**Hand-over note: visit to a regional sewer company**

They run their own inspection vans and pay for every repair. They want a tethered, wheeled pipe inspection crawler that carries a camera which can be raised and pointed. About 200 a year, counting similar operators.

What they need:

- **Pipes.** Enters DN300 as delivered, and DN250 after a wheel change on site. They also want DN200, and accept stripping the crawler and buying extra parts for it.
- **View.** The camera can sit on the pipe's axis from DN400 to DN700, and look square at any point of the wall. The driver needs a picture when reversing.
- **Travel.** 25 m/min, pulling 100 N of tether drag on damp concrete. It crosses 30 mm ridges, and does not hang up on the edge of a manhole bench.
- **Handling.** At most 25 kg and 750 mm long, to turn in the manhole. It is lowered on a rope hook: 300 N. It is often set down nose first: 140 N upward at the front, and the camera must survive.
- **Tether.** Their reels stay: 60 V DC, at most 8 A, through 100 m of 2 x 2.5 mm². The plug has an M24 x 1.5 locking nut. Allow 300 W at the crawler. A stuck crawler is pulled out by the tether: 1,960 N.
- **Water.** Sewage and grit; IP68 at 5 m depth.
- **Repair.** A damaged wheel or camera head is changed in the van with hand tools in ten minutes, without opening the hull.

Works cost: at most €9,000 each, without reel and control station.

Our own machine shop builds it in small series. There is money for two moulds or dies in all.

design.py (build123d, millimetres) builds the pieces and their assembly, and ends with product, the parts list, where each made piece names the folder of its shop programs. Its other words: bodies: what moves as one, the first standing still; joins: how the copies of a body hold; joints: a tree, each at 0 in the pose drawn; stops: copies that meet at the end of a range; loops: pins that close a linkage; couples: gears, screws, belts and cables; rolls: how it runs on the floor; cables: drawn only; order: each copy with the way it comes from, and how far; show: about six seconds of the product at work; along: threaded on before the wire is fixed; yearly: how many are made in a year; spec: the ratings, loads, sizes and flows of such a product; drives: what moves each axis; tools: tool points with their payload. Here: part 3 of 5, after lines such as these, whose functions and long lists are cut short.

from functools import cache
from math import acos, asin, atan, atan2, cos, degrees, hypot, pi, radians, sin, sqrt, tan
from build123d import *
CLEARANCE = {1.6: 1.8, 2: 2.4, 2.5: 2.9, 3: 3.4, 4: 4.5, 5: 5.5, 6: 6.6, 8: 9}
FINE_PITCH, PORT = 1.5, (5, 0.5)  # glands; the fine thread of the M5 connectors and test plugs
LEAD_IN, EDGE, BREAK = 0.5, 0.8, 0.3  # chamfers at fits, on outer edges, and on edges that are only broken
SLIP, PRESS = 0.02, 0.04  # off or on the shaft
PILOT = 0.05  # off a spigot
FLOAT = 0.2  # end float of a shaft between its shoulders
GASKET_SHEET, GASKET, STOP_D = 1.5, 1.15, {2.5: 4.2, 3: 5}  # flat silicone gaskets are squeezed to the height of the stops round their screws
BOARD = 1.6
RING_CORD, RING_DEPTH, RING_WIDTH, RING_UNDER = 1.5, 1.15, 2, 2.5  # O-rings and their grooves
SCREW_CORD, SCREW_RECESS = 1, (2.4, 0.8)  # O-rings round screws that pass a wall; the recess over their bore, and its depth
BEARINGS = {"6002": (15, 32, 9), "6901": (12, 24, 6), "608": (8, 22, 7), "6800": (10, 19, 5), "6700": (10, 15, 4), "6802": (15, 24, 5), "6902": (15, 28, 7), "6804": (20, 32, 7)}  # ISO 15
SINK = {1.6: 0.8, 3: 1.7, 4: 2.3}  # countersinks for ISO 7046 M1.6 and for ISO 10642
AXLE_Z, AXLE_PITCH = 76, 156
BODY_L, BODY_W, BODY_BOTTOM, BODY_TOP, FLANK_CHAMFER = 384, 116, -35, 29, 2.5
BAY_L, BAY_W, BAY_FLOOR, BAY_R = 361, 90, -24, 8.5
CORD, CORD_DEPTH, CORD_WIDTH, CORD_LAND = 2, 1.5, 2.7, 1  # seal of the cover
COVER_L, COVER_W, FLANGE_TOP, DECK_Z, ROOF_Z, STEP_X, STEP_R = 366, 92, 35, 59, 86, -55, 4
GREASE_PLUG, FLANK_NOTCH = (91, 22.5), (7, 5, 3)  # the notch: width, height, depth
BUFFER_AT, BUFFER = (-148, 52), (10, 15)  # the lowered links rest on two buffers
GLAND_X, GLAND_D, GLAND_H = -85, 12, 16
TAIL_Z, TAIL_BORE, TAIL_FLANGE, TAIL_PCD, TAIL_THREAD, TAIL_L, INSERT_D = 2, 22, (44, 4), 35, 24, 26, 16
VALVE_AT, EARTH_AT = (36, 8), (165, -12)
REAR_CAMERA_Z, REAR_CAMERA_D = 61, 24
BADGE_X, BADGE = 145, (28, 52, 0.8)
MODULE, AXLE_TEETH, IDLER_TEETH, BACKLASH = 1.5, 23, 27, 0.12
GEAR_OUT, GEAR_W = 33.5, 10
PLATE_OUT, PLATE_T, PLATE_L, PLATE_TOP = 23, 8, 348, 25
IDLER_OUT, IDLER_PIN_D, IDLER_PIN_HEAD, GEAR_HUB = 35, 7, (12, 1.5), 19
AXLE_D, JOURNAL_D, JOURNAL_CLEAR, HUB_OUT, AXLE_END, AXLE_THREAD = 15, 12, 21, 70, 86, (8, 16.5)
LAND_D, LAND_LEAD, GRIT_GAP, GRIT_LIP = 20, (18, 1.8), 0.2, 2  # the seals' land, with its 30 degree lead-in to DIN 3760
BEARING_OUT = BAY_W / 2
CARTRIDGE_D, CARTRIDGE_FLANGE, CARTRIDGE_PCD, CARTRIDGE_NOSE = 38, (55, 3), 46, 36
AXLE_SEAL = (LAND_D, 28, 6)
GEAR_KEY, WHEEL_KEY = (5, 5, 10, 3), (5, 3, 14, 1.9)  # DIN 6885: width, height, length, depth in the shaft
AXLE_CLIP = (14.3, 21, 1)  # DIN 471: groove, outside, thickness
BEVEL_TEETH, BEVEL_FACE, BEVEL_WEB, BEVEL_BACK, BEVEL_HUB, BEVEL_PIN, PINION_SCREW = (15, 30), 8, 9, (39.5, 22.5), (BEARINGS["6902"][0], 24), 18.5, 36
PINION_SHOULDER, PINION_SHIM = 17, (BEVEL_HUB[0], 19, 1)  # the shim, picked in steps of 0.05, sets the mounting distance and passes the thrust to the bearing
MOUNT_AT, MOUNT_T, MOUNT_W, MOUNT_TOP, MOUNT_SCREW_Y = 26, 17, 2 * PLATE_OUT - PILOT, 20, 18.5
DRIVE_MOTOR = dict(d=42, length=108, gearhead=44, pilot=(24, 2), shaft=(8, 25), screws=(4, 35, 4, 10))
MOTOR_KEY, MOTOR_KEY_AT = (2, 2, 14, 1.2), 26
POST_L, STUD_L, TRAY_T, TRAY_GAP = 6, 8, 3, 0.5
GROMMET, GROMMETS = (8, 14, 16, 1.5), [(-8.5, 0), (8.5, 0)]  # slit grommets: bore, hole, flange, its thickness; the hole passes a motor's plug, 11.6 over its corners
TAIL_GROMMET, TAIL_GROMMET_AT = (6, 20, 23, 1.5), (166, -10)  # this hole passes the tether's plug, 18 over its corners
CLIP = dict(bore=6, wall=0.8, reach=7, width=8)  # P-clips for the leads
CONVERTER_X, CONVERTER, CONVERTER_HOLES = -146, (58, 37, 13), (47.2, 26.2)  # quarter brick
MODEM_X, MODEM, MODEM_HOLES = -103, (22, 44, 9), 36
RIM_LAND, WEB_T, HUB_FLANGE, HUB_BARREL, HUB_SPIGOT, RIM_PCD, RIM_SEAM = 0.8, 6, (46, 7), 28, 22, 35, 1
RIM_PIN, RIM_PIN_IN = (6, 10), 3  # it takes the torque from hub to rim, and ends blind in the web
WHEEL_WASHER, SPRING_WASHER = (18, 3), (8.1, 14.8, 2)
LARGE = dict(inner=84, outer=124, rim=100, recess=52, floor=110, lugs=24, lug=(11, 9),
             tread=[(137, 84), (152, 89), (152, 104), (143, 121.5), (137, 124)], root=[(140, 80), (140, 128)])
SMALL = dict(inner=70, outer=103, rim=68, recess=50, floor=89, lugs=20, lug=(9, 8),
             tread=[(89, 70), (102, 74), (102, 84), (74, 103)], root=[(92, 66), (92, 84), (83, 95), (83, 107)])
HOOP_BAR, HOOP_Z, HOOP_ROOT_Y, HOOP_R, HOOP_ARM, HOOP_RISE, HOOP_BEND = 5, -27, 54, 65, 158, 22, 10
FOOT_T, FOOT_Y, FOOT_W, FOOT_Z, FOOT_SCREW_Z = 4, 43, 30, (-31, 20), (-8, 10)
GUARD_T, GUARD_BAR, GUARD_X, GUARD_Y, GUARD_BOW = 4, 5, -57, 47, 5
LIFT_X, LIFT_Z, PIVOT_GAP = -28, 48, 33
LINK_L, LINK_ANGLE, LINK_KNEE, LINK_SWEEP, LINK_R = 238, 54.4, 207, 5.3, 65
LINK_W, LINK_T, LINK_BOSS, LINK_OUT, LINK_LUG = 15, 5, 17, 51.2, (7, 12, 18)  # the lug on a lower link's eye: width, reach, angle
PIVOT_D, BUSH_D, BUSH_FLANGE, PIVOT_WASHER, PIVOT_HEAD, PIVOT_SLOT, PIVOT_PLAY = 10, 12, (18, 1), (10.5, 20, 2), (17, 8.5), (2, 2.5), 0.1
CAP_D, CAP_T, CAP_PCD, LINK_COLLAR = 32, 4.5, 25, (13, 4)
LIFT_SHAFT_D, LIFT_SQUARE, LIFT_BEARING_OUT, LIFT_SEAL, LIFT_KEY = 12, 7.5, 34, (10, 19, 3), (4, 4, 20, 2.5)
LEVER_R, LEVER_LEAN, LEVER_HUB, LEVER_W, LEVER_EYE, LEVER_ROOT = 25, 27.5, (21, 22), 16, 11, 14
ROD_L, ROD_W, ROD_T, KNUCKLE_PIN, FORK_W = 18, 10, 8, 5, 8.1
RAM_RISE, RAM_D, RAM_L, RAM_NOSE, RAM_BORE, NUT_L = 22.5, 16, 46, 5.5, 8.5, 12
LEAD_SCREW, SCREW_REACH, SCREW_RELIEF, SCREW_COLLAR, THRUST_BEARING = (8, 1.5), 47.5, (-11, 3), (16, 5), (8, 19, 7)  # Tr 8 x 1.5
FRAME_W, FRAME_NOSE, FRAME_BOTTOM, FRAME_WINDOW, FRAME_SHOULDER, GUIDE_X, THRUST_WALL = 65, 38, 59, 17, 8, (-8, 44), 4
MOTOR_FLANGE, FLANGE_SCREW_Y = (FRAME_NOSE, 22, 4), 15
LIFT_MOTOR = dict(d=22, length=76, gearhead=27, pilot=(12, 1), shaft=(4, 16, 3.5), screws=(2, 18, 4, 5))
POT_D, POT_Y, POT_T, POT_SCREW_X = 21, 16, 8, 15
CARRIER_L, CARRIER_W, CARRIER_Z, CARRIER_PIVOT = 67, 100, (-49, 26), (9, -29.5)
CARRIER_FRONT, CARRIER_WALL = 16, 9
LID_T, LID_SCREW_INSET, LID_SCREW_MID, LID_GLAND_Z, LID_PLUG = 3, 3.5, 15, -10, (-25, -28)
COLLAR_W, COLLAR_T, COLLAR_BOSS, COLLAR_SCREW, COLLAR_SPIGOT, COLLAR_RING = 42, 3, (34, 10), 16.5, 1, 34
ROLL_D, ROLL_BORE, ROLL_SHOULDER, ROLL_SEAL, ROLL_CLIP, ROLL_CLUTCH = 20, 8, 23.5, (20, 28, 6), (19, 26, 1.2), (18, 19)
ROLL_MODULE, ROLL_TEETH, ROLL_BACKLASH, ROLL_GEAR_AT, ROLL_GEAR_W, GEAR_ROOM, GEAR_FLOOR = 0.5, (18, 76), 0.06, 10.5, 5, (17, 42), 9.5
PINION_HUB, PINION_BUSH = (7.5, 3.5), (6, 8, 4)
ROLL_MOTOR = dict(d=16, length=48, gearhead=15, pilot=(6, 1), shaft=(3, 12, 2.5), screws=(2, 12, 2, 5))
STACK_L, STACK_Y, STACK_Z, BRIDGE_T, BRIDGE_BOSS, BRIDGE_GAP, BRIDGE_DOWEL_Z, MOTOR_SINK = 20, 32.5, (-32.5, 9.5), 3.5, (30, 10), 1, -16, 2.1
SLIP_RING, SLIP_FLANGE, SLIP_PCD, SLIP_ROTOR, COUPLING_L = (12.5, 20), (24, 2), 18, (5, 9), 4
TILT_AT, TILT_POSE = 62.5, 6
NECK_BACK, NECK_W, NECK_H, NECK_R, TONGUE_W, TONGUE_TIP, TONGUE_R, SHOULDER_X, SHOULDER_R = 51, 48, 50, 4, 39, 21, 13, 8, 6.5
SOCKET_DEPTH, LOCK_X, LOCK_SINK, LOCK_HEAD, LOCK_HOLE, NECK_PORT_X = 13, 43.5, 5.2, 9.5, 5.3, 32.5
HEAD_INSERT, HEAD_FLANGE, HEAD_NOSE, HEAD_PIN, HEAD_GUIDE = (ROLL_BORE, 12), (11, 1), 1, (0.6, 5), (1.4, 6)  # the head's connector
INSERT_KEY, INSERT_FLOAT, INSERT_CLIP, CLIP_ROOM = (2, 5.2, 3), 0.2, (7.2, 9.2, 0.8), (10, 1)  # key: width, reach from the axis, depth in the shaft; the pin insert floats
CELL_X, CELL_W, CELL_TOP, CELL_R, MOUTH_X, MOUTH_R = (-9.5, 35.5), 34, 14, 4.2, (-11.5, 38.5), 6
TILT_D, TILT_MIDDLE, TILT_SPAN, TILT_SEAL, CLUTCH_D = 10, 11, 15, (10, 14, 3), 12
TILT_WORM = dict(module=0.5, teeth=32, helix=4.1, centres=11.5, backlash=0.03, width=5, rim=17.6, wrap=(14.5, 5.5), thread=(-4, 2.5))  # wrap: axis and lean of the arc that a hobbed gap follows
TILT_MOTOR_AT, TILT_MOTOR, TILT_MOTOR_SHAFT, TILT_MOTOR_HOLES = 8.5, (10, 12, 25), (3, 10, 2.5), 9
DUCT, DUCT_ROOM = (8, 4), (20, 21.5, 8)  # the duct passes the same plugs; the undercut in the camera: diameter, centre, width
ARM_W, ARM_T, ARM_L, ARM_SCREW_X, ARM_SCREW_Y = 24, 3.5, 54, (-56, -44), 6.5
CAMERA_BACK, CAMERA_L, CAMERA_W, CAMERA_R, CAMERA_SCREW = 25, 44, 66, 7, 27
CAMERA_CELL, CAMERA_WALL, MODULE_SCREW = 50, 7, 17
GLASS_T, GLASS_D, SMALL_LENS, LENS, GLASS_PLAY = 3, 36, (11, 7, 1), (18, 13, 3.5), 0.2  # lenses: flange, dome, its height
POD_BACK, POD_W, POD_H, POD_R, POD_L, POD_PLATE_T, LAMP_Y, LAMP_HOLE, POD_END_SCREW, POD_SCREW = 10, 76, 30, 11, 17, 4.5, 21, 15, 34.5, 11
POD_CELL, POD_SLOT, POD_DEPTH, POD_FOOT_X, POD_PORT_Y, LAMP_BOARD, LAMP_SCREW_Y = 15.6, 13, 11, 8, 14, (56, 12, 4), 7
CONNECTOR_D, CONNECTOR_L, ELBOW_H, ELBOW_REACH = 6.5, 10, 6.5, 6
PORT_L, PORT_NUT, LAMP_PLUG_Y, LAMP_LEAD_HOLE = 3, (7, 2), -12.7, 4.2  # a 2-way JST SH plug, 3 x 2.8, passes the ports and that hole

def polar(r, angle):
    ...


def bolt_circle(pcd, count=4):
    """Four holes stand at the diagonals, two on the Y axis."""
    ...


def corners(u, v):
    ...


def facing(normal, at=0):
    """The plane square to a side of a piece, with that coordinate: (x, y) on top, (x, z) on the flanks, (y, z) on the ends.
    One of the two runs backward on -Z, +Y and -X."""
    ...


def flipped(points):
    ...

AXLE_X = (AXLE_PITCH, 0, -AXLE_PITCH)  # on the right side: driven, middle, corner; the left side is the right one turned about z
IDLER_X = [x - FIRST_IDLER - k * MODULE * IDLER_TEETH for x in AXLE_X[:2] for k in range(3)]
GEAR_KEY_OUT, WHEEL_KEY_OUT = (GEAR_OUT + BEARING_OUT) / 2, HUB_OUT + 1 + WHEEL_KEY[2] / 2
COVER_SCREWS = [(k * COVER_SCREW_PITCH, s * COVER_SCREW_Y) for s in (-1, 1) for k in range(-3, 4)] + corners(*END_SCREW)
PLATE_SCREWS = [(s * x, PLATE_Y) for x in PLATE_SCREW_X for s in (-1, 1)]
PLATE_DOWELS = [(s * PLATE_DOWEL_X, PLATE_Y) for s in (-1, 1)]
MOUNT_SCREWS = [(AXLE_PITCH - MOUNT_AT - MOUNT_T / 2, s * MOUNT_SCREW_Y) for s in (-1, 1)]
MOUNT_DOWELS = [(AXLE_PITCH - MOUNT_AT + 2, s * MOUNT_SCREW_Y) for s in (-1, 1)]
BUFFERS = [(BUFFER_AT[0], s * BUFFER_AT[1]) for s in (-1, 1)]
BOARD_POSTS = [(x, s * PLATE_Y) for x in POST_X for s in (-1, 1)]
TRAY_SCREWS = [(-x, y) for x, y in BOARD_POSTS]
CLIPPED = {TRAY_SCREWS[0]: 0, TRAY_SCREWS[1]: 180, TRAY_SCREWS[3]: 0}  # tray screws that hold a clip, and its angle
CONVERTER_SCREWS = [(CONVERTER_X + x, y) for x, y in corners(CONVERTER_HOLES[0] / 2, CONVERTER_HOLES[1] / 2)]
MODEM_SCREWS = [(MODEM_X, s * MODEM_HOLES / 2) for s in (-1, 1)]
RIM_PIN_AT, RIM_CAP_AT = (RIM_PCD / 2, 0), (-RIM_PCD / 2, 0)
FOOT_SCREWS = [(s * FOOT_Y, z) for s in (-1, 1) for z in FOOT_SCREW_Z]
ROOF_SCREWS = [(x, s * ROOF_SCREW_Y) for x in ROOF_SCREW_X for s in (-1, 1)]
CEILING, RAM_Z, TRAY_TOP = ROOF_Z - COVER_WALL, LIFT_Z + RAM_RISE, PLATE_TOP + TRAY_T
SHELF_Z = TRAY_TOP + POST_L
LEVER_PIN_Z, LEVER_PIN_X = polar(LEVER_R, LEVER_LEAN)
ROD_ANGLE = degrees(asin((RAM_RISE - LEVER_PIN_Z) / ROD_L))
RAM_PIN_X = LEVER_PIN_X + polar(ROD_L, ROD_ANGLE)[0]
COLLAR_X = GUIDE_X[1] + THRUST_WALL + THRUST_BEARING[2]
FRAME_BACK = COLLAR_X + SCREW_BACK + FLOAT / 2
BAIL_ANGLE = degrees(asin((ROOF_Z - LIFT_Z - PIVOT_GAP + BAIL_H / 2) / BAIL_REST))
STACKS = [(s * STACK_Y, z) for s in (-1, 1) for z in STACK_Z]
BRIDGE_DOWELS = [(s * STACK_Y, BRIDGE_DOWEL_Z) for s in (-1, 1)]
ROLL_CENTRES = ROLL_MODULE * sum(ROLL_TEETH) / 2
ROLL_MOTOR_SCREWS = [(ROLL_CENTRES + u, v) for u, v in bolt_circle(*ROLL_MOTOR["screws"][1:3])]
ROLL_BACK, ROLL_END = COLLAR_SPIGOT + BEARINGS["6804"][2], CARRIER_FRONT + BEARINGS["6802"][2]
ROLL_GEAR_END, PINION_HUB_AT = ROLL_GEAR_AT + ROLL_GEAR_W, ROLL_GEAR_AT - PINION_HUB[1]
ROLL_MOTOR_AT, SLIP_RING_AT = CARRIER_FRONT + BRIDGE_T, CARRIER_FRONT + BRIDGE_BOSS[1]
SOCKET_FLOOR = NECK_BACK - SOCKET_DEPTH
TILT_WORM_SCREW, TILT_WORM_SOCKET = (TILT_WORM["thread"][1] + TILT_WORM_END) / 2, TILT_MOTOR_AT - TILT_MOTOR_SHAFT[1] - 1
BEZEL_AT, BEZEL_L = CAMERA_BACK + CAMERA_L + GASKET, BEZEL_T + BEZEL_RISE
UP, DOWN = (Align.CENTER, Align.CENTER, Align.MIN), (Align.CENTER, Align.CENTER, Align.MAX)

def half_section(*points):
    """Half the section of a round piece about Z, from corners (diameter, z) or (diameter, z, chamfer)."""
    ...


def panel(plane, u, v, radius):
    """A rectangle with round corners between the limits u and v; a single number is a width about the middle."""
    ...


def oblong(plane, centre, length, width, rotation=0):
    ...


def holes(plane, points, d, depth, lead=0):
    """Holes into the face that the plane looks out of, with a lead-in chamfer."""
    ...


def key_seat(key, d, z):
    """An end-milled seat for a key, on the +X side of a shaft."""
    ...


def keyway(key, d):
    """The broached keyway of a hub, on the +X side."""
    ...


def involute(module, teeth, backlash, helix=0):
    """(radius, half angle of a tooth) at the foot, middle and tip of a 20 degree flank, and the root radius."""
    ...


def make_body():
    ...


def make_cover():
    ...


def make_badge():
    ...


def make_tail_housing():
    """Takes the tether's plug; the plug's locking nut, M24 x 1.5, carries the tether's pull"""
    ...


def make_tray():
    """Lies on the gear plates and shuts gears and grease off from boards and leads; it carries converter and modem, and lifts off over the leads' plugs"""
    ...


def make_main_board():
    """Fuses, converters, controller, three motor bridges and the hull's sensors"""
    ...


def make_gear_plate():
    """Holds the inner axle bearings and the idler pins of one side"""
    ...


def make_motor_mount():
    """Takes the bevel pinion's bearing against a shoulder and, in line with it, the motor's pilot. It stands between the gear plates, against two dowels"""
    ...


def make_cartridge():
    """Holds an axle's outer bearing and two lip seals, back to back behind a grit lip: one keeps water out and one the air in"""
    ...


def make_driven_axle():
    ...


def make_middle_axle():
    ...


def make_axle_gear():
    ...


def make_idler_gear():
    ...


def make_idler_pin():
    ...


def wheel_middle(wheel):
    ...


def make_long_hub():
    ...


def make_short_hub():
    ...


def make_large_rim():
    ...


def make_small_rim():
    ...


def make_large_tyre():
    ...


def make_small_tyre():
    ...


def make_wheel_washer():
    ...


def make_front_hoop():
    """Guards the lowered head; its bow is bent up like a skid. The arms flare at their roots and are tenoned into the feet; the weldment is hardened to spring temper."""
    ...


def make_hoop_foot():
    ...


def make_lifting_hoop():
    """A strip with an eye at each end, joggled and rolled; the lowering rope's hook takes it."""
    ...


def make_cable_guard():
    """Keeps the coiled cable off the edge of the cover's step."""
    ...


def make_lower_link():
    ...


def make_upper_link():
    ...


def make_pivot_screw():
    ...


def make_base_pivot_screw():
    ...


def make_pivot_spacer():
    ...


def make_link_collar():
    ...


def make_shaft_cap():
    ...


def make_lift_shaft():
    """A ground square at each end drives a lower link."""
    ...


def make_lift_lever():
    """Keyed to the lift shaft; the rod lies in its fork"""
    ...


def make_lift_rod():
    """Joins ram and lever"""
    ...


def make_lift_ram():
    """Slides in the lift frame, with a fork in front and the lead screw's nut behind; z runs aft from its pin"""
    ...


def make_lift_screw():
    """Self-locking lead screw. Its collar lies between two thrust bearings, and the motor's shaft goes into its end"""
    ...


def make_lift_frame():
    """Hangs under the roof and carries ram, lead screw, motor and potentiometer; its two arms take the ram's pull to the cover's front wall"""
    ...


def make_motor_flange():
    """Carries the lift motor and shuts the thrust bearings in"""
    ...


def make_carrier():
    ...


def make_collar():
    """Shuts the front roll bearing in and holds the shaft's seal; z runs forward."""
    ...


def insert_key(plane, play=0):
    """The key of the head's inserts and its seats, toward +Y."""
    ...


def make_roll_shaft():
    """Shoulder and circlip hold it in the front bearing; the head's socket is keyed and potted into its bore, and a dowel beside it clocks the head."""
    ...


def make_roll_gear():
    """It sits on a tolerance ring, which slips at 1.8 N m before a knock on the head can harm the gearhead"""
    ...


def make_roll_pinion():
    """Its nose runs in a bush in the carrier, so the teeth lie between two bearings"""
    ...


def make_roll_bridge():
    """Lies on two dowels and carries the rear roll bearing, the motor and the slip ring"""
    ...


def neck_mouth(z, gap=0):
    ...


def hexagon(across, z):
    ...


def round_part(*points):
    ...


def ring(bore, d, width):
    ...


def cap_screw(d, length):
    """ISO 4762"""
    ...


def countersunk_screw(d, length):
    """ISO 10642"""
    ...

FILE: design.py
def wheel_bolt(length):
    """ISO 4017 M8"""
    with BuildPart() as bolt:
        extrude(hexagon(13, 0), 5.3)
        revolve(half_section((0, 0), (13, 0), (15.2, 0.8), (15.2, 4.5), (13, 5.3), (0, 5.3)), Axis.Z, mode=Mode.INTERSECT)
        revolve(half_section((0, -length), (8, -length, 0.6), (8, 0), (0, 0)), Axis.Z)
    return bolt.part


def set_screw(d, length):
    """ISO 4026"""
    with BuildPart() as screw:
        revolve(half_section((0, -length), (d, -length, 0.12 * d), (d, 0), (0, 0)), Axis.Z)
        extrude(hexagon(d / 2, 0), -0.4 * length, mode=Mode.SUBTRACT)
    return screw.part


def dowel(d, length):
    """ISO 2338"""
    return round_part((0, 0), (d, 0, 0.1 * d), (d, length, 0.1 * d), (0, length))


def spring_washer():
    """DIN 127 B, pressed flat"""
    bore, d, thick = SPRING_WASHER
    with BuildPart() as washer:
        revolve(half_section((bore, 0), (d, 0), (d, thick), (bore, thick)), Axis.Z, 352)
    return washer.part


def thrust_race():
    """The housing's washer of a thrust ball bearing, with cage and balls drawn as one ring; the shaft's washer lies below z = 2"""
    bore, d, width = THRUST_BEARING
    return round_part((bore + 2, 2), (d - 2, 2), (d - 2, width - 2), (d, width - 2), (d, width, 0.3), (bore + 0.4, width), (bore + 0.4, width - 2), (bore + 2, width - 2))


@cache
def inner_ring(name):
    bore, d, width = BEARINGS[name]
    return ring(bore, bore + 0.32 * (d - bore), width)


@cache
def outer_ring(name):
    bore, d, width = BEARINGS[name]
    race = bore + 0.32 * (d - bore) + 0.5
    return round_part((race, 0), (d, 0, 0.3), (d, width, 0.3), (race, width))


def lip_seal(bore, d, width):
    """DIN 3760, its hollow toward +Z and its lip drawn into the shaft"""
    rim = (d - bore) / 4
    return round_part((bore + 0.6, 0), (d, 0, 0.3), (d, width, 0.3), (d - rim, width), (d - rim, width / 3), (bore + 1.5 * rim, width / 3),
                      (bore + 1.5 * rim, width - 0.5), (bore + 0.6, width - 0.5), (bore - 0.4, 0.65 * width), (bore + 0.6, width / 3))


def o_ring(bore, cord=RING_CORD):
    with BuildPart() as part:
        Torus((bore + cord) / 2, cord / 2)
    return part.part


def grommet(bore, hole, flange, thick):
    """It is slit, and goes round its lead once the plug is through; the slit is drawn shut"""
    return round_part((bore, -thick), (flange, -thick, 0.7), (flange, 0), (hole, 0), (hole, TRAY_T), (flange, TRAY_T), (flange, TRAY_T + thick, 0.7), (bore, TRAY_T + thick))


def cable_clip():
    """P-clip; its loop lies toward +Y."""
    r, tab = CLIP["bore"] / 2 + CLIP["wall"], 2 * CLIP["wall"]
    with BuildPart() as clip:
        with BuildSketch(Plane.YZ):
            with Locations((CLIP["reach"], 0)):
                Rectangle(CLIP["reach"] + CLIP["width"] / 2, tab, align=(Align.MAX, Align.MIN))
            with Locations((CLIP["reach"], r)):
                Circle(r)
                Circle(CLIP["bore"] / 2, mode=Mode.SUBTRACT)
        extrude(amount=CLIP["width"] / 2, both=True)
        holes(facing("+Z", tab), [(0, 0)], CLEARANCE[3], tab)
    return clip.part


def ring_terminal():
    """M4; its barrel lies toward +Y."""
    with BuildPart() as terminal:
        with BuildSketch():
            SlotCenterPoint((0, 1.5), (0, 0), 7.5)
            Circle(2.15, mode=Mode.SUBTRACT)
        extrude(amount=0.8)
        with Locations(facing("+Y", 5)):
            with Locations((0, -2)):
                Cylinder(1.9, 5, align=UP)
    return terminal.part


def buffer():
    """With its M4 stud"""
    d, high = BUFFER
    return round_part((0, 1 + BODY_TOP - FLANGE_TOP), (4, 1 + BODY_TOP - FLANGE_TOP, 0.4), (4, 0), (d, 0), (d, high, 0.5), (0, high))


def hatch_cord():
    inset = RING_DEPTH - RING_CORD / 2
    with BuildPart() as cord:
        with BuildSketch(Plane.YZ):
            with Locations((CELL_W / 2 - inset, 0)):
                Circle(RING_CORD / 2)
        sweep(path=neck_mouth(0, inset).wire())
    return cord.part


def duct_cord():
    with BuildPart() as cord:
        with BuildSketch(Plane.YZ):
            with Locations(((DUCT[1] + SCREW_CORD) / 2, 0)):
                Circle(SCREW_CORD / 2)
        sweep(path=oblong(Plane.XY, (0, 0), DUCT[0] + SCREW_CORD, DUCT[1] + SCREW_CORD).wire())
    return cord.part


def cover_cord():
    out = CORD_LAND + CORD_WIDTH / 2
    with BuildPart() as cord:
        with BuildSketch(Plane.YZ):
            with Locations((BAY_W / 2 + out, 0)):
                Circle(CORD / 2)
        sweep(path=panel(Plane.XY, BAY_L + 2 * out, BAY_W + 2 * out, BAY_R + out).wire())
    return cord.part


def parallel_key(key, d):
    """As it lies in a shaft of diameter d."""
    with BuildPart() as part:
        extrude(key_seat(key, d, 0), key[1])
    return part.part


def circlip(groove, d, thick):
    """DIN 471"""
    with BuildPart() as clip:
        with BuildSketch():
            Circle(d / 2)
            Circle(groove / 2, mode=Mode.SUBTRACT)
            Rectangle(d, 2, align=(Align.MAX, Align.CENTER), mode=Mode.SUBTRACT)
            with Locations(*[(-(groove + d) / 4 + 0.3, s * 2.4) for s in (-1, 1)]):
                Circle(0.8, mode=Mode.SUBTRACT)
        extrude(amount=thick)
    return clip.part


def snap_ring(groove, d, thick):
    with BuildPart() as clip:
        revolve(half_section((groove, 0), (d, 0), (d, thick), (groove, thick)), Axis.Z, 330)
    return clip.part


def standoff(length):
    """Hexagon spacer M3, male and female"""
    with BuildPart() as part:
        extrude(hexagon(5.5, 0), length)
        Cylinder(1.5, STUD_L, align=DOWN)
        holes(facing("+Z", length), [(0, 0)], 3, POST_L - 1)
    return part.part


def bevel_gear(which):
    """Stock straight bevel gear about Z, the apex at the origin and a gap on +X: 0 is the pinion, 1 the wheel."""
    teeth, mate = BEVEL_TEETH[which], BEVEL_TEETH[1 - which]
    cone, reach = atan2(teeth, mate), MODULE * hypot(teeth, mate) / 2
    toe, back_radius = 1 - BEVEL_FACE / reach, MODULE * teeth / 2 / cos(cone)

    def on_back_cone(rise, share=1):
        return 2 * share * (reach * sin(cone) + rise * cos(cone)), share * (reach * cos(cone) - rise * sin(cone))

    heel, foot, bore = on_back_cone(-2 * MODULE), on_back_cone(-2 * MODULE, toe), (DRIVE_MOTOR["shaft"][0], JOURNAL_D)[which]
    web = BEVEL_WEB if which else foot[1]
    flank, root = involute(MODULE, teeth / cos(cone), 1.5 * BACKLASH)
    wall = [polar(r, 180 * cos(cone) / teeth - a) for r, a in flank]
    gap = [(root, wall[0][1] * 0.6), *wall, (wall[2][0] + 0.5, wall[2][1] + 0.3)]
    with BuildPart(mode=Mode.PRIVATE) as cutter:
        for share in (toe - 0.1, 1.05):
            with BuildSketch(Plane(Vector(sin(cone), 0, cos(cone)) * reach * share, (cos(cone), 0, -sin(cone)), (sin(cone), 0, cos(cone)))):
                Polygon(*[((u - back_radius) * share, v * share) for u, v in gap[::-1] + flipped(gap)], align=None)
        loft(ruled=True)
    shim = MOUNT_AT - PINION_SHIM[2]
    back = [(BEVEL_HUB[1], heel[1] + 0.3)] if which else [(PINION_SHOULDER, heel[1] + 0.3), (PINION_SHOULDER, shim), (BEVEL_HUB[0], shim)]
    with BuildPart() as gear:
        revolve(half_section((bore, web), (foot[0] - 2 * (web - foot[1]) - 0.01, web), on_back_cone(MODULE, toe), on_back_cone(MODULE), heel, *back,
                             (BEVEL_HUB[which], BEVEL_BACK[which], LEAD_IN), (bore, BEVEL_BACK[which])), Axis.Z)
        with PolarLocations(0, teeth):
            add(cutter.part, mode=Mode.SUBTRACT)
        if which:
            holes(facing("+Y", BEVEL_HUB[1]), [(0, -BEVEL_PIN)], 4, 2 * BEVEL_HUB[1])
        else:
            holes(facing("+Y", BEVEL_HUB[0] / 2), [(0, -PINION_SCREW)], 4, BEVEL_HUB[0] / 2)
            with Locations(Rot(0, 0, 180)):
                keyway(MOTOR_KEY, bore)  # under a tooth
    return gear.part


def worm_wheel(module, teeth, helix, centres, backlash, width, rim, wrap, **_):
    """Stock bronze wheel with a gap on +X. Throat and flanks wrap round the worm and bear along a line.
    It sits on a tolerance ring, which slips at 1.2 N m before a knock can harm the teeth"""
    flank, root = involute(module, teeth, backlash, helix)
    lean = Plane.XY.rotated((-wrap[1], 0, 0))
    wall = [polar(r, 180 / teeth - a) for r, a in flank]
    mouth = [(wall[2][0] + module, s * (wall[2][1] + module / 2)) for s in (1, -1)]
    with BuildPart(mode=Mode.PRIVATE) as hob:
        with BuildSketch(lean):
            with BuildLine():
                for side in (wall, flipped(wall)):
                    ThreePointArc(*side)
                ThreePointArc(wall[0], (root, 0), flipped(wall)[0])
                Polyline(wall[2], *mouth, flipped(wall)[2])
            make_face()
        revolve(axis=Axis((wrap[0], 0, 0), lean.y_dir))
    with BuildPart() as wheel:
        revolve(half_section((CLUTCH_D, -width / 2), (rim, -width / 2, 0.4), (rim, width / 2, 0.4), (CLUTCH_D, width / 2, 0.3)), Axis.Z)
        Torus(centres, centres - flank[2][0], mode=Mode.SUBTRACT)
        with PolarLocations(0, teeth):
            add(hob.part, mode=Mode.SUBTRACT)
    return wheel.part


def gearmotor(d, length, gearhead, pilot, shaft, screws):
    """The case: its face on z = 0, then gearhead, motor and encoder along +Z."""
    with BuildPart() as case:
        revolve(half_section((shaft[0] + 0.1, -pilot[1]), (pilot[0], -pilot[1], 0.3), (pilot[0], 0), (d, 0, 0.4), (d, gearhead), (d - 1, gearhead), (d - 1, 0.9 * length), (d - 3, 0.9 * length),
                             (d - 3, length, 0.5), (0, length), (0, 4), (shaft[0] + 0.1, 4)), Axis.Z)
        holes(facing("-Z"), bolt_circle(*screws[1:3]), screws[0], screws[3])
    return case.part


def tilt_gearmotor():
    with BuildPart() as case:
        extrude(panel(Plane.XY, *TILT_MOTOR[:2], 1), TILT_MOTOR[2])
        Cylinder(2, 0.7, align=DOWN)
        holes(facing("-Z", -0.7), [(0, 0)], TILT_MOTOR_SHAFT[0] + 0.1, 4.7)
        holes(facing("-Z"), bolt_circle(TILT_MOTOR_HOLES, 2), 1.6, 3)
    return case.part

def motor_shaft(d, length, flat):
    with BuildPart() as shaft:
        revolve(half_section((0, -length), (d, -length, 0.3), (d, 4), (0, 4)), Axis.Z)
        with Locations((flat - d / 2 + 1, 0, -3)):
            Box(2, d, length, align=DOWN, mode=Mode.SUBTRACT)
    return shaft.part


def keyed_motor_shaft(d, length):
    with BuildPart() as shaft:
        revolve(half_section((0, -length), (d, -length, 0.3), (d, 4), (0, 4)), Axis.Z)
        extrude(key_seat(MOTOR_KEY, d, MOTOR_KEY_AT - MOUNT_AT - MOUNT_T), 4, mode=Mode.SUBTRACT)
    return shaft.part


def potentiometer():
    """The case of a hollow-shaft potentiometer, with its foot toward +X."""
    seat = FRAME_BOTTOM - LIFT_Z
    with BuildPart() as case:
        Cylinder(POT_D / 2, POT_T)
        with Locations((seat - 1, -(POT_SCREW_X + 4) / 2, 0)):
            Box(2, POT_SCREW_X + 4, POT_T)
        Cylinder(LIFT_SHAFT_D / 2 + 1.55, POT_T, mode=Mode.SUBTRACT)
        holes(facing("+X", seat), [(-POT_SCREW_X, 0)], CLEARANCE[3], 2)
    return case.part


def slip_ring():
    (d, length), (flange, thick) = SLIP_RING, SLIP_FLANGE
    with BuildPart() as case:
        revolve(half_section((SLIP_ROTOR[0] + 0.1, 0), (flange, 0), (flange, thick), (d, thick), (d, length, 0.5), (0, length), (0, 3), (SLIP_ROTOR[0] + 0.1, 3)), Axis.Z)
        holes(facing("+Z", thick), bolt_circle(SLIP_PCD, 2), CLEARANCE[2], thick)
    return case.part


def gland():
    """M12 x 1.5"""
    with BuildPart() as part:
        revolve(half_section((0, -6), (GLAND_D, -6), (GLAND_D, 6), (GLAND_D + 1.5, 6), (GLAND_D + 1.5, GLAND_H, 1.5), (0, GLAND_H)), Axis.Z)
        extrude(hexagon(16, 0), 3.5)
        extrude(hexagon(15, 5.5), 5)
        holes(facing("+Z", GLAND_H), [(0, 0)], 6, GLAND_H + 6)
    return part.part


def gland_nut():
    with BuildPart() as nut:
        extrude(hexagon(15, 0), 2.8)
        holes(facing("+Z", 2.8), [(0, 0)], GLAND_D, 2.8)
    return nut.part


def lamp_socket():
    """M5 panel connector"""
    across, high = PORT_NUT
    with BuildPart() as socket:
        revolve(half_section((0, -PORT_L), (PORT[0], -PORT_L), (PORT[0], high + PORT_L, 0.3), (0, high + PORT_L)), Axis.Z)
        extrude(hexagon(across, 0), high)
    return socket.part


def connector(elbow=False):
    """The moulded plug of a lamp's lead with its coupling nut, drawn as one, simplified. The elbow's lead leaves along +X."""
    seat = PORT_NUT[1]
    with BuildPart() as part:
        revolve(half_section((PORT[0], seat), (CONNECTOR_D, seat), (CONNECTOR_D, CONNECTOR_L, 1), (0, CONNECTOR_L), (0, seat + PORT_L + 0.5), (PORT[0], seat + PORT_L + 0.5)), Axis.Z)
        if elbow:
            with Locations(facing("+X")):
                with Locations((0, ELBOW_H, PORT[0] / 2)):
                    Cylinder(2.6, ELBOW_REACH - PORT[0] / 2, align=UP)
    return part.part


def test_plug():
    with BuildPart() as part:
        revolve(half_section((0, -PORT_L), (PORT[0], -PORT_L), (PORT[0], 0), (8, 0), (8, 2.5, 0.8), (0, 2.5)), Axis.Z)
        extrude(hexagon(2.5, 2.5), -2, mode=Mode.SUBTRACT)
    return part.part


def head_contacts():
    """Ten contacts in a ring, two inside it, and the place of the guide pin."""
    return bolt_circle(6, 10) + [(0.8, s * 0.9) for s in (-1, 1)], (-1, 0)


def head_pins():
    """The insert in the neck, whose floor is z = 0. It goes in from inside with its lead, and floats on its key between flange and snap ring."""
    (contacts, guide), (flange, thick), back, d = head_contacts(), HEAD_FLANGE, CELL_X[1] - SOCKET_FLOOR - FLOAT / 2, HEAD_INSERT[0] - INSERT_FLOAT
    groove, clip = -CLIP_ROOM[1], INSERT_CLIP[2]
    with BuildPart() as insert:
        revolve(half_section((0, back - thick), (flange, back - thick), (flange, back), (d, back), (d, groove), (INSERT_CLIP[0], groove), (INSERT_CLIP[0], groove + clip), (d, groove + clip),
                             (d, HEAD_NOSE, 0.3), (0, HEAD_NOSE)), Axis.Z)
        extrude(insert_key(facing("+Z", back), INSERT_FLOAT), groove - back - FLOAT)
        with Locations(*[(u, v, HEAD_NOSE) for u, v in contacts]):
            Cylinder(HEAD_PIN[0] / 2, HEAD_PIN[1], align=UP)
        with Locations((*guide, HEAD_NOSE)):
            Cylinder(HEAD_GUIDE[0] / 2, HEAD_GUIDE[1], align=UP)
    return insert.part


def head_socket():
    """The insert in the roll shaft; its face is on z = 0, and its key stops on the floor of its seat."""
    contacts, guide = head_contacts()
    with BuildPart() as insert:
        Cylinder((HEAD_INSERT[0] - PILOT) / 2, HEAD_INSERT[1], align=UP)
        extrude(insert_key(Plane.XY, SLIP), INSERT_KEY[2])
        holes(facing("-Z"), contacts, HEAD_PIN[0] + PILOT, HEAD_PIN[1] + 1, 0.2)
        holes(facing("-Z"), [guide], HEAD_GUIDE[0] + PILOT, HEAD_GUIDE[1] + 1, 0.3)
    return insert.part


def fill_valve():
    with BuildPart() as valve:
        revolve(half_section((0, -8), (8, -8), (8, 6), (10, 6), (10, 17, 1), (0, 17)), Axis.Z)
        extrude(hexagon(12, 0), 4)
    return valve.part


def rear_camera():
    with BuildPart() as camera:
        revolve(half_section((0, -26), (20, -26), (20, -8), (REAR_CAMERA_D, -8), (REAR_CAMERA_D, 0), (38, 0), (38, 6, 1), (15, 6), (14, 4.5), (0, 4.5)), Axis.Z)
        holes(facing("+Z", 6), bolt_circle(26), 6.5, 1)
    return camera.part


def tether_insert():
    """Potted into the tail housing. The crawler has the pins, so the live tether ends in sockets; earth mates first and the pilot last."""
    with BuildPart() as insert:
        Cylinder(INSERT_D / 2 - PILOT, 9, align=UP)
        for place, length in zip(bolt_circle(9, 6), (8, 8, 10, 8, 8, 5)):
            with Locations((*place, 9)):
                Cylinder(0.8, length, align=UP)
        with Locations((INSERT_D / 2 - 1.3, 0, 9)):
            Box(2, 2, 11, align=UP)  # key
    return insert.part


def converter():
    with BuildPart() as brick:
        extrude(panel(Plane.XY, *CONVERTER[:2], 2), CONVERTER[2])
        holes(facing("-Z"), corners(CONVERTER_HOLES[0] / 2, CONVERTER_HOLES[1] / 2), 3, 7)
    return brick.part


def modem():
    with BuildPart() as case:
        extrude(panel(Plane.XY, *MODEM[:2], 2), MODEM[2])
        holes(facing("-Z"), bolt_circle(MODEM_HOLES, 2), 3, 7)
    return case.part


def camera_module():
    with BuildPart() as module:
        extrude(panel(Plane.XY, 2 * MODULE_SCREW + 8, 2 * MODULE_SCREW + 8, 5), 2)
        extrude(panel(Plane.XY, 27, 27, 2), 24)
        revolve(half_section((0, 24), (23, 24), (23, 40, 0.5), (16, 40), (14, 38), (0, 39)), Axis.Z)
        holes(facing("+Z", 2), corners(MODULE_SCREW, MODULE_SCREW), CLEARANCE[2.5], 2)
    return module.part


def led_lens(d, dome, high):
    """Pressed glass; the flange stands on z = 0, and the dome looks down at the LED."""
    with BuildPart() as lens:
        with BuildSketch(Plane.XZ):
            with BuildLine():
                Polyline((0, -high), (0, GLASS_T), (d / 2, GLASS_T), (d / 2, 0), (dome / 2, 0))
                TangentArc((0, -high), (dome / 2, 0), tangent=(1, 0))
            make_face()
        revolve(axis=Axis.Z)
    return lens.part


# ---------------------------------------------------------------- frames in the product; left comes before right
def frame(normal):
    return Location(facing(normal))


def up(z):
    return Pos(0, 0, z)


def spots(frames, points, z, turn=Rot()):
    return [f * Pos(u, v, z) * turn for f in frames for u, v in points]


def radial(frames, tip, length, z):
    """Set screws on +X, with their tips at that radius."""
    return [f * Pos(tip + length, 0, z) * frame("+X") for f in frames]


def sunk(d):
    """How far a countersunk head lies under the face."""
    return (CLEARANCE[d] + 2 * SINK[d] - 2.24 * d) / 2


def back_to_back(frames, z):
    """Pairs of lip seals: the first faces the water, the second the air inside."""
    return [f * up(z) * turn for f in frames for turn in (Rot(), OVER)]


def placed(part, frames, z=0):
    return [f * up(z) * part for f in frames]


OVER = Rot(180, 0, 0)
HULL = up(AXLE_Z)
SIDES = [HULL * Rot(0, 0, 180), HULL]
AXLES = [side * Pos(x, 0, 0) * frame("+Y") for side in SIDES for x in AXLE_X]
DRIVEN, MIDDLE, CORNER = AXLES[::3], AXLES[1::3], AXLES[2::3]
IDLERS = [side * Pos(x, 0, 0) * frame("+Y") for side in SIDES for x in IDLER_X]
BEVELS = [side * Pos(AXLE_PITCH, 0, 0) * frame("-X") for side in SIDES]
MOTOR_KEYS, PINION_SCREWS = ([f * Rot(0, 0, a) for f in BEVELS] for a in (180, 90))
PLUG = HULL * frame("-Y") * Pos(*GREASE_PLUG, BODY_W / 2 - 3)
FLOORS = [f * up((SMALL if k % 3 == 1 else LARGE)["floor"]) for k, f in enumerate(AXLES)]
NOSE, TAIL = HULL * Pos(-BODY_L / 2, 0, 0) * frame("-X"), HULL * Pos(BODY_L / 2, 0, TAIL_Z) * frame("+X")
HOOP = HULL * Pos(-BODY_L / 2 - FOOT_T, 0, HOOP_Z)
BOW = HOOP * Pos(-HOOP_ARM, 0, HOOP_BAR + HOOP_BEND) * Rot(0, HOOP_RISE, 0) * up(-HOOP_BAR - HOOP_BEND)
LIFT = HULL * Pos(LIFT_X, 0, LIFT_Z)
POT = LIFT * frame("-Y") * Rot(0, 0, 90)
LEVER = POT * Rot(0, 0, -LEVER_LEAN)
ROD = LIFT * Pos(LEVER_PIN_X, 0, LEVER_PIN_Z) * frame("-Y") * Rot(0, 0, ROD_ANGLE)
RAM = LIFT * Pos(RAM_PIN_X, 0, RAM_RISE) * frame("+X")
SCREW, MOTOR_SEAT = (HULL * Pos(x, 0, RAM_Z) * frame("+X") for x in (COLLAR_X, FRAME_BACK))
SPINDLE, THRUSTS = SCREW * Rot(0, 0, -90), [SCREW * OVER, SCREW * up(SCREW_COLLAR[1])]
BAIL = LIFT * up(PIVOT_GAP) * Rot(0, -BAIL_ANGLE, 0)
REACH = Pos(-LINK_L * cos(radians(LINK_ANGLE)), 0, LINK_L * sin(radians(LINK_ANGLE)))
LINKS = [LIFT * Pos(0, y, 0) * frame("+Y") * Rot(0, 0, 180 + LINK_ANGLE) for y in (-LINK_OUT - LINK_T, LINK_OUT)]
SHAFT_ENDS = [LIFT * Rot(0, 0, a) * frame("+Y") for a in (180, 0)]
BASE_PIVOTS = [up(PIVOT_GAP) * f for f in SHAFT_ENDS]
HEAD_PIVOTS = [REACH * up(z) * f for f in SHAFT_ENDS for z in (0, PIVOT_GAP)]
CARRIER = LIFT * REACH * Pos(-CARRIER_PIVOT[0], 0, -CARRIER_PIVOT[1])
AFT, FORE = CARRIER * frame("+X"), CARRIER * frame("-X")
PINION = AFT * Pos(ROLL_CENTRES, 0, 0) * Rot(0, 0, 180 / ROLL_TEETH[0])
LID = AFT * up(CARRIER_L + GASKET + LID_T)
LID_GLAND = LID * Pos(0, LID_GLAND_Z, 0)
NECK = CARRIER * Pos(-TILT_AT, 0, 0)
LOCK = NECK * frame("-Y") * Pos(LOCK_X, 0, NECK_W / 2 - LOCK_SINK)
HEAD_JOINT, NECK_BOARD = NECK * Pos(SOCKET_FLOOR, 0, 0) * frame("+X"), NECK * up(CELL_TOP) * OVER
TILT_WORM_AT = NECK * Pos(0, TILT_WORM["centres"], 0) * frame("+X") * Rot(0, 0, 180)
TILT = NECK * Rot(0, 0, TILT_POSE)
NECK_ENDS, ARMS = [NECK, NECK * OVER], [TILT * up(CAMERA_W / 2), TILT * OVER * up(CAMERA_W / 2)]  # upper, lower
CAMERA = TILT * frame("-X")
BEZEL = CAMERA * up(BEZEL_AT)
PODS = [arm * Pos(-POD_BACK, 0, ARM_T + POD_H / 2) * frame("-X") for arm in ARMS]
POD_PORTS = spots(PODS, [(POD_PORT_Y, 0)], 0, OVER)
ELBOWS = [NECK * Pos(NECK_PORT_X, 0, NECK_H / 2) * Rot(0, 0, 225), ARMS[1] * up(ARM_T), POD_PORTS[0]]

if __name__ == "__main__":
    assembly = Compound(children=[
        HULL * make_body(),  # Body-1
        HULL * up(BODY_TOP - CORD_DEPTH + CORD / 2) * cover_cord(),  # Cover seal-1
        HULL * make_cover(),  # Cover-1
        *placed(cap_screw(4, 12), spots([HULL], COVER_SCREWS, FLANGE_TOP)),  # Cover screw
        HULL * Pos(BADGE_X, 0, ROOF_Z) * make_badge(),  # Badge-1
        *placed(buffer(), spots([HULL], BUFFERS, FLANGE_TOP)),  # Buffer
        PLUG * cap_screw(4, 6),  # Grease plug-1
        PLUG * up(-SCREW_RECESS[1] / 2) * o_ring(4, SCREW_CORD),  # Plug O-ring-1
        HULL * Pos(GLAND_X, 0, DECK_Z) * gland(),  # Cable gland-1
        LID_GLAND * gland(),  # Cable gland-2
        TAIL * make_tail_housing(),  # Tail housing-1
        TAIL * up(-4) * o_ring(TAIL_BORE - RING_UNDER),  # Tail O-ring-1
        TAIL * up(TAIL_FLANGE[1]) * tether_insert(),  # Tether socket-1
        TAIL * up(-7.5) * ring(7, INSERT_D - 1.7, 6),  # Tail bush-1
        HULL * Pos(*EARTH_AT, BAY_FLOOR) * ring_terminal(),  # Earth terminal-1
        HULL * Pos(*EARTH_AT, BAY_FLOOR + 0.8) * cap_screw(4, 6),  # Earth screw-1
        *placed(cap_screw(4, 10), spots([TAIL], bolt_circle(TAIL_PCD), TAIL_FLANGE[1])),  # Tail screw
        TAIL * Pos(VALVE_AT[0], VALVE_AT[1] - TAIL_Z, 0) * fill_valve(),  # Fill valve-1
        HULL * Pos(COVER_L / 2, 0, REAR_CAMERA_Z) * frame("+X") * rear_camera(),  # Rear camera-1

        *placed(make_gear_plate(), SIDES),  # Gear plate
        *placed(dowel(4, 12), spots(SIDES, PLATE_DOWELS + MOUNT_DOWELS, BAY_FLOOR - 6)),  # Plate dowel
        *placed(cap_screw(4, 55), spots(SIDES, PLATE_SCREWS, PLATE_TOP)),  # Floor screw
        *placed(make_idler_pin(), IDLERS),  # Idler pin
        *placed(inner_ring("608"), IDLERS, IDLER_OUT),  # Idler bearing inner
        *placed(outer_ring("608"), IDLERS, IDLER_OUT),  # Idler bearing outer
        *placed(make_idler_gear(), IDLERS),  # Idler gear
        *placed(make_driven_axle(), DRIVEN),  # Driven axle
        *placed(make_middle_axle(), MIDDLE),  # Middle axle
        *placed(make_middle_axle(), CORNER),  # Corner axle
        *placed(inner_ring("6901"), AXLES, PLATE_OUT + PLATE_T - BEARINGS["6901"][2]),  # Journal bearing inner
        *placed(outer_ring("6901"), AXLES, PLATE_OUT + PLATE_T - BEARINGS["6901"][2]),  # Journal bearing outer
        *placed(inner_ring("6002"), AXLES, BEARING_OUT),  # Axle bearing inner
        *placed(outer_ring("6002"), AXLES, BEARING_OUT),  # Axle bearing outer
        *placed(parallel_key(GEAR_KEY, AXLE_D), AXLES, GEAR_KEY_OUT),  # Gear key
        *placed(make_axle_gear(), AXLES),  # Axle gear
        *placed(circlip(*AXLE_CLIP), AXLES, GEAR_OUT - AXLE_CLIP[2]),  # Axle circlip
        *placed(make_cartridge(), AXLES),  # Cartridge
        *placed(lip_seal(*AXLE_SEAL), back_to_back(AXLES, HUB_OUT - 1 - GRIT_LIP - AXLE_SEAL[2])),  # Axle seal
        *placed(o_ring(CARTRIDGE_D - RING_UNDER), AXLES, BODY_W / 2 - 3),  # Cartridge O-ring
        *placed(cap_screw(4, 10), spots(AXLES, bolt_circle(CARTRIDGE_PCD), BODY_W / 2 + CARTRIDGE_FLANGE[1])),  # Cartridge screw
        *placed(bevel_gear(1), DRIVEN),  # Bevel wheel
        *placed(dowel(4, BEVEL_HUB[1]), [f * up(BEVEL_PIN) * frame("+Y") for f in DRIVEN], -BEVEL_HUB[1] / 2),  # Bevel pin
        *placed(bevel_gear(0), BEVELS),  # Bevel pinion
        *placed(set_screw(4, 4), radial(PINION_SCREWS, DRIVE_MOTOR["shaft"][0] / 2, 4, PINION_SCREW)),  # Pinion set screw
        *placed(ring(*PINION_SHIM), BEVELS, MOUNT_AT - PINION_SHIM[2]),  # Pinion shim
        *placed(inner_ring("6902"), BEVELS, MOUNT_AT),  # Pinion bearing inner
        *placed(outer_ring("6902"), BEVELS, MOUNT_AT),  # Pinion bearing outer
        *placed(make_motor_mount(), BEVELS, MOUNT_AT),  # Motor mount
        *placed(cap_screw(4, 50), spots(SIDES, MOUNT_SCREWS, MOUNT_TOP)),  # Mount screw
        *placed(gearmotor(**DRIVE_MOTOR), BEVELS, MOUNT_AT + MOUNT_T),  # Drive motor
        *placed(keyed_motor_shaft(*DRIVE_MOTOR["shaft"]), MOTOR_KEYS, MOUNT_AT + MOUNT_T),  # Drive motor shaft
        *placed(parallel_key(MOTOR_KEY, DRIVE_MOTOR["shaft"][0]), MOTOR_KEYS, MOTOR_KEY_AT),  # Motor key
        *placed(cap_screw(4, 25), spots(BEVELS, bolt_circle(DRIVE_MOTOR["screws"][1]), MOUNT_AT, OVER)),  # Drive motor screw

        *placed(parallel_key(WHEEL_KEY, AXLE_D), AXLES, WHEEL_KEY_OUT),  # Wheel key
        *placed(make_long_hub(), DRIVEN + CORNER),  # Long hub
        *placed(make_large_rim(), DRIVEN + CORNER),  # Large rim
        *placed(make_large_tyre(), DRIVEN + CORNER, wheel_middle(LARGE)),  # Large tyre
        *placed(make_short_hub(), MIDDLE),  # Short hub
        *placed(make_small_rim(), MIDDLE),  # Small rim
        *placed(make_small_tyre(), MIDDLE, wheel_middle(SMALL)),  # Small tyre
        *placed(countersunk_screw(4, 12), spots(FLOORS, bolt_circle(RIM_PCD), -sunk(4))),  # Rim screw
        *placed(cap_screw(4, 12), spots(FLOORS, [RIM_CAP_AT], 0)),  # Rim cap screw
        *placed(dowel(*RIM_PIN), spots(FLOORS, [RIM_PIN_AT], RIM_PIN_IN - WEB_T - RIM_PIN[1])),  # Rim pin
        *placed(make_wheel_washer(), FLOORS),  # Wheel washer
        *placed(spring_washer(), FLOORS, WHEEL_WASHER[1]),  # Spring washer
        *placed(wheel_bolt(20), FLOORS[1::3], WHEEL_WASHER[1] + SPRING_WASHER[2]),  # Wheel bolt
        *placed(wheel_bolt(40), FLOORS[::3] + FLOORS[2::3], WHEEL_WASHER[1] + SPRING_WASHER[2]),  # Long wheel bolt

        HULL * up(PLATE_TOP) * make_tray(),  # Tray-1
        *placed(grommet(*GROMMET), spots([HULL], GROMMETS, PLATE_TOP)),  # Grommet
        HULL * Pos(*TAIL_GROMMET_AT, PLATE_TOP) * grommet(*TAIL_GROMMET),  # Tail grommet-1
        *placed(cable_clip(), [HULL * Pos(*at, TRAY_TOP) * Rot(0, 0, a) for at, a in CLIPPED.items()]),  # Cable clip
        *placed(standoff(POST_L), spots([HULL], BOARD_POSTS, TRAY_TOP)),  # Standoff
        *placed(cap_screw(3, 10), [HULL * Pos(*at, TRAY_TOP + 2 * CLIP["wall"] * (at in CLIPPED)) for at in TRAY_SCREWS]),  # Tray screw
        HULL * Pos(CONVERTER_X, 0, TRAY_TOP) * converter(),  # Converter-1
        *placed(countersunk_screw(3, 8), spots([HULL], CONVERTER_SCREWS, PLATE_TOP + sunk(3), OVER)),  # Converter screw
        HULL * Pos(MODEM_X, 0, TRAY_TOP) * modem(),  # Modem-1
        *placed(countersunk_screw(3, 8), spots([HULL], MODEM_SCREWS, PLATE_TOP + sunk(3), OVER)),  # Modem screw
        HULL * up(SHELF_Z) * make_main_board(),  # Main board-1
        *placed(cap_screw(3, 6), spots([HULL], BOARD_POSTS, SHELF_Z + BOARD)),  # Main board screw

        *placed(make_hoop_foot(), [NOSE * Pos(FOOT_Y, 0, 0), NOSE * Pos(-FOOT_Y, 0, FOOT_T) * Rot(0, 180, 0)]),  # Hoop foot
        HOOP * make_front_hoop(),  # Front hoop-1
        *placed(cap_screw(4, 10), spots([NOSE], FOOT_SCREWS, FOOT_T)),  # Foot screw
        BAIL * make_lifting_hoop(),  # Lifting hoop-1
        HULL * up(ROOF_Z) * make_cable_guard(),  # Cable guard-1
        *placed(cap_screw(4, 16), spots([HULL], ROOF_SCREWS[:2], ROOF_Z + GUARD_T)),  # Guard screw
        *placed(ring(4.3, 9, 0.8), spots([HULL], ROOF_SCREWS[2:], ROOF_Z)),  # Roof washer
        *placed(cap_screw(4, 12), spots([HULL], ROOF_SCREWS[2:], ROOF_Z + 0.8)),  # Roof screw

        HULL * make_lift_frame(),  # Lift frame-1
        *placed(o_ring(5, SCREW_CORD), spots([HULL], ROOF_SCREWS, CEILING) + [LOCK], -SCREW_RECESS[1] / 2),  # Screw O-ring
        SPINDLE * make_lift_screw(),  # Lift screw-1
        *placed(ring(THRUST_BEARING[0], THRUST_BEARING[1] - 0.2, 2), THRUSTS),  # Thrust bearing inner
        *placed(thrust_race(), THRUSTS),  # Thrust bearing outer
        *placed(set_screw(3, 6), radial([SPINDLE], 1.5, 6, SCREW_COLLAR[1] / 2)),  # Collar set screw
        MOTOR_SEAT * make_motor_flange(),  # Motor flange-1
        *placed(cap_screw(3, 10), spots([MOTOR_SEAT], [(-FLANGE_SCREW_Y, 0), (FLANGE_SCREW_Y, 0)], MOTOR_FLANGE[2])),  # Flange screw
        MOTOR_SEAT * up(MOTOR_FLANGE[2]) * gearmotor(**LIFT_MOTOR),  # Lift motor-1
        MOTOR_SEAT * Rot(0, 0, -90) * up(MOTOR_FLANGE[2]) * motor_shaft(*LIFT_MOTOR["shaft"]),  # Lift motor shaft-1
        *placed(cap_screw(2, 6), spots([MOTOR_SEAT], bolt_circle(LIFT_MOTOR["screws"][1]), 2.2, OVER)),  # Lift motor screw
        RAM * make_lift_ram(),  # Lift ram-1
        RAM * frame("+X") * up(-7) * dowel(KNUCKLE_PIN, 14),  # Ram pin-1
        ROD * make_lift_rod(),  # Lift rod-1
        ROD * up(-LEVER_W / 2) * dowel(KNUCKLE_PIN, LEVER_W),  # Lever pin-1
        LEVER * make_lift_shaft(),  # Lift shaft-1
        LEVER * parallel_key(LIFT_KEY, LIFT_SHAFT_D),  # Lift key-1
        LEVER * make_lift_lever(),  # Lift lever-1
        *placed(set_screw(4, 4), radial([LEVER * Rot(0, 0, 180)], (LIFT_SHAFT_D - SLIP) / 2, 4, 0)),  # Lever set screw
        POT * up(-POT_Y) * potentiometer(),  # Potentiometer-1
        POT * up(-POT_Y - POT_T / 2) * ring(LIFT_SHAFT_D - SLIP - PRESS, LIFT_SHAFT_D + 3, POT_T),  # Potentiometer rotor-1
        HULL * Pos(LIFT_X + POT_SCREW_X, POT_Y, FRAME_BOTTOM - 2) * OVER * cap_screw(3, 6),  # Potentiometer screw-1
        *placed(inner_ring("6800"), SHAFT_ENDS, LIFT_BEARING_OUT),  # Lift bearing inner
        *placed(outer_ring("6800"), SHAFT_ENDS, LIFT_BEARING_OUT),  # Lift bearing outer
        *placed(lip_seal(*LIFT_SEAL), back_to_back(SHAFT_ENDS, LIFT_BEARING_OUT + BEARINGS["6800"][2] + LIFT_SEAL[2])),  # Lift seal
        *placed(make_shaft_cap(), SHAFT_ENDS, COVER_W / 2),  # Shaft cap
        *placed(cap_screw(2.5, 8), spots(SHAFT_ENDS, bolt_circle(CAP_PCD), COVER_W / 2 + CAP_T - 2.7)),  # Cap screw
        *placed(make_lower_link(), LINKS),  # Lower link
        *placed(make_link_collar(), SHAFT_ENDS, LINK_OUT + LINK_T),  # Link collar
        *placed(cap_screw(5, 12), SHAFT_ENDS, LINK_OUT + LINK_T + LINK_COLLAR[1]),  # Link screw
        *placed(make_upper_link(), [up(PIVOT_GAP) * f for f in LINKS]),  # Upper link

        *placed(round_part((PIVOT_D, -1), (BUSH_FLANGE[0], -1), (BUSH_FLANGE[0], 0), (BUSH_D, 0), (BUSH_D, LINK_T, 0.3), (PIVOT_D, LINK_T)), HEAD_PIVOTS + BASE_PIVOTS, LINK_OUT),  # Pivot bush
        *placed(ring(*PIVOT_WASHER), HEAD_PIVOTS + BASE_PIVOTS, LINK_OUT + LINK_T + PIVOT_PLAY),  # Pivot washer
        *placed(make_pivot_screw(), [f * Rot(0, 0, a) for f, a in zip(HEAD_PIVOTS, (50, 5, 50, 5))], CARRIER_W / 2),  # Pivot screw
        *placed(make_pivot_spacer(), BASE_PIVOTS, COVER_W / 2),  # Pivot spacer
        *placed(make_base_pivot_screw(), [f * Rot(0, 0, 90) for f in BASE_PIVOTS], COVER_W / 2),  # Base pivot screw

        AFT * make_carrier(),  # Carrier-1
        AFT * make_roll_shaft(),  # Roll shaft-1
        AFT * up(COLLAR_SPIGOT) * inner_ring("6804"),  # Roll bearing inner-1
        AFT * up(COLLAR_SPIGOT) * outer_ring("6804"),  # Roll bearing outer-1
        AFT * up(CARRIER_FRONT) * inner_ring("6802"),  # Bridge bearing inner-1
        AFT * up(CARRIER_FRONT) * outer_ring("6802"),  # Bridge bearing outer-1
        AFT * up(RING_DEPTH - RING_CORD / 2) * o_ring(COLLAR_RING),  # Collar O-ring-1
        FORE * make_collar(),  # Collar-1
        FORE * up(COLLAR_BOSS[1] - 2 - ROLL_SEAL[2]) * lip_seal(*ROLL_SEAL),  # Roll seal-1
        *placed(cap_screw(3, 8), spots([FORE], corners(COLLAR_SCREW, COLLAR_SCREW), COLLAR_T)),  # Collar screw
        AFT * up(ROLL_GEAR_AT) * ring(ROLL_CLUTCH[0] - PRESS, ROLL_CLUTCH[1] + PRESS, ROLL_GEAR_W),  # Roll tolerance ring-1
        AFT * make_roll_gear(),  # Roll gear-1
        AFT * up(ROLL_BACK) * circlip(*ROLL_CLIP),  # Roll circlip-1
        PINION * up(PINION_HUB_AT - FLOAT - PINION_BUSH[2]) * ring(*PINION_BUSH),  # Pinion bush-1
        *placed(dowel(3, 8), spots([AFT], BRIDGE_DOWELS, CARRIER_FRONT - 5)),  # Bridge dowel
        AFT * up(CARRIER_FRONT) * make_roll_bridge(),  # Roll bridge-1
        *placed(standoff(STACK_L), spots([AFT], STACKS, ROLL_MOTOR_AT)),  # Stack standoff
        AFT * Pos(ROLL_CENTRES, 0, ROLL_MOTOR_AT) * gearmotor(**ROLL_MOTOR),  # Roll motor-1
        PINION * up(ROLL_MOTOR_AT) * motor_shaft(*ROLL_MOTOR["shaft"]),  # Roll motor shaft-1
        *placed(cap_screw(2, 5), spots([AFT], ROLL_MOTOR_SCREWS, CARRIER_FRONT + MOTOR_SINK, OVER)),  # Roll motor screw
        PINION * make_roll_pinion(),  # Roll pinion-1
        *placed(set_screw(2, 2), radial([PINION], 1, 2, PINION_HUB_AT + PINION_HUB[1] / 2) + radial([TILT_WORM_AT], 1, 2, TILT_WORM_SCREW)),  # Small set screw
        AFT * up(SLIP_RING_AT) * slip_ring(),  # Slip ring-1
        AFT * up(SLIP_RING_AT) * round_part((0, -SLIP_ROTOR[1]), (SLIP_ROTOR[0], -SLIP_ROTOR[1], 0.3), (SLIP_ROTOR[0], 3), (0, 3)),  # Slip ring rotor-1
        AFT * up(SLIP_RING_AT - SLIP_ROTOR[1]) * ring(SLIP_ROTOR[0] - 0.2, ROLL_BORE + 0.3, COUPLING_L),  # Rotor sleeve-1
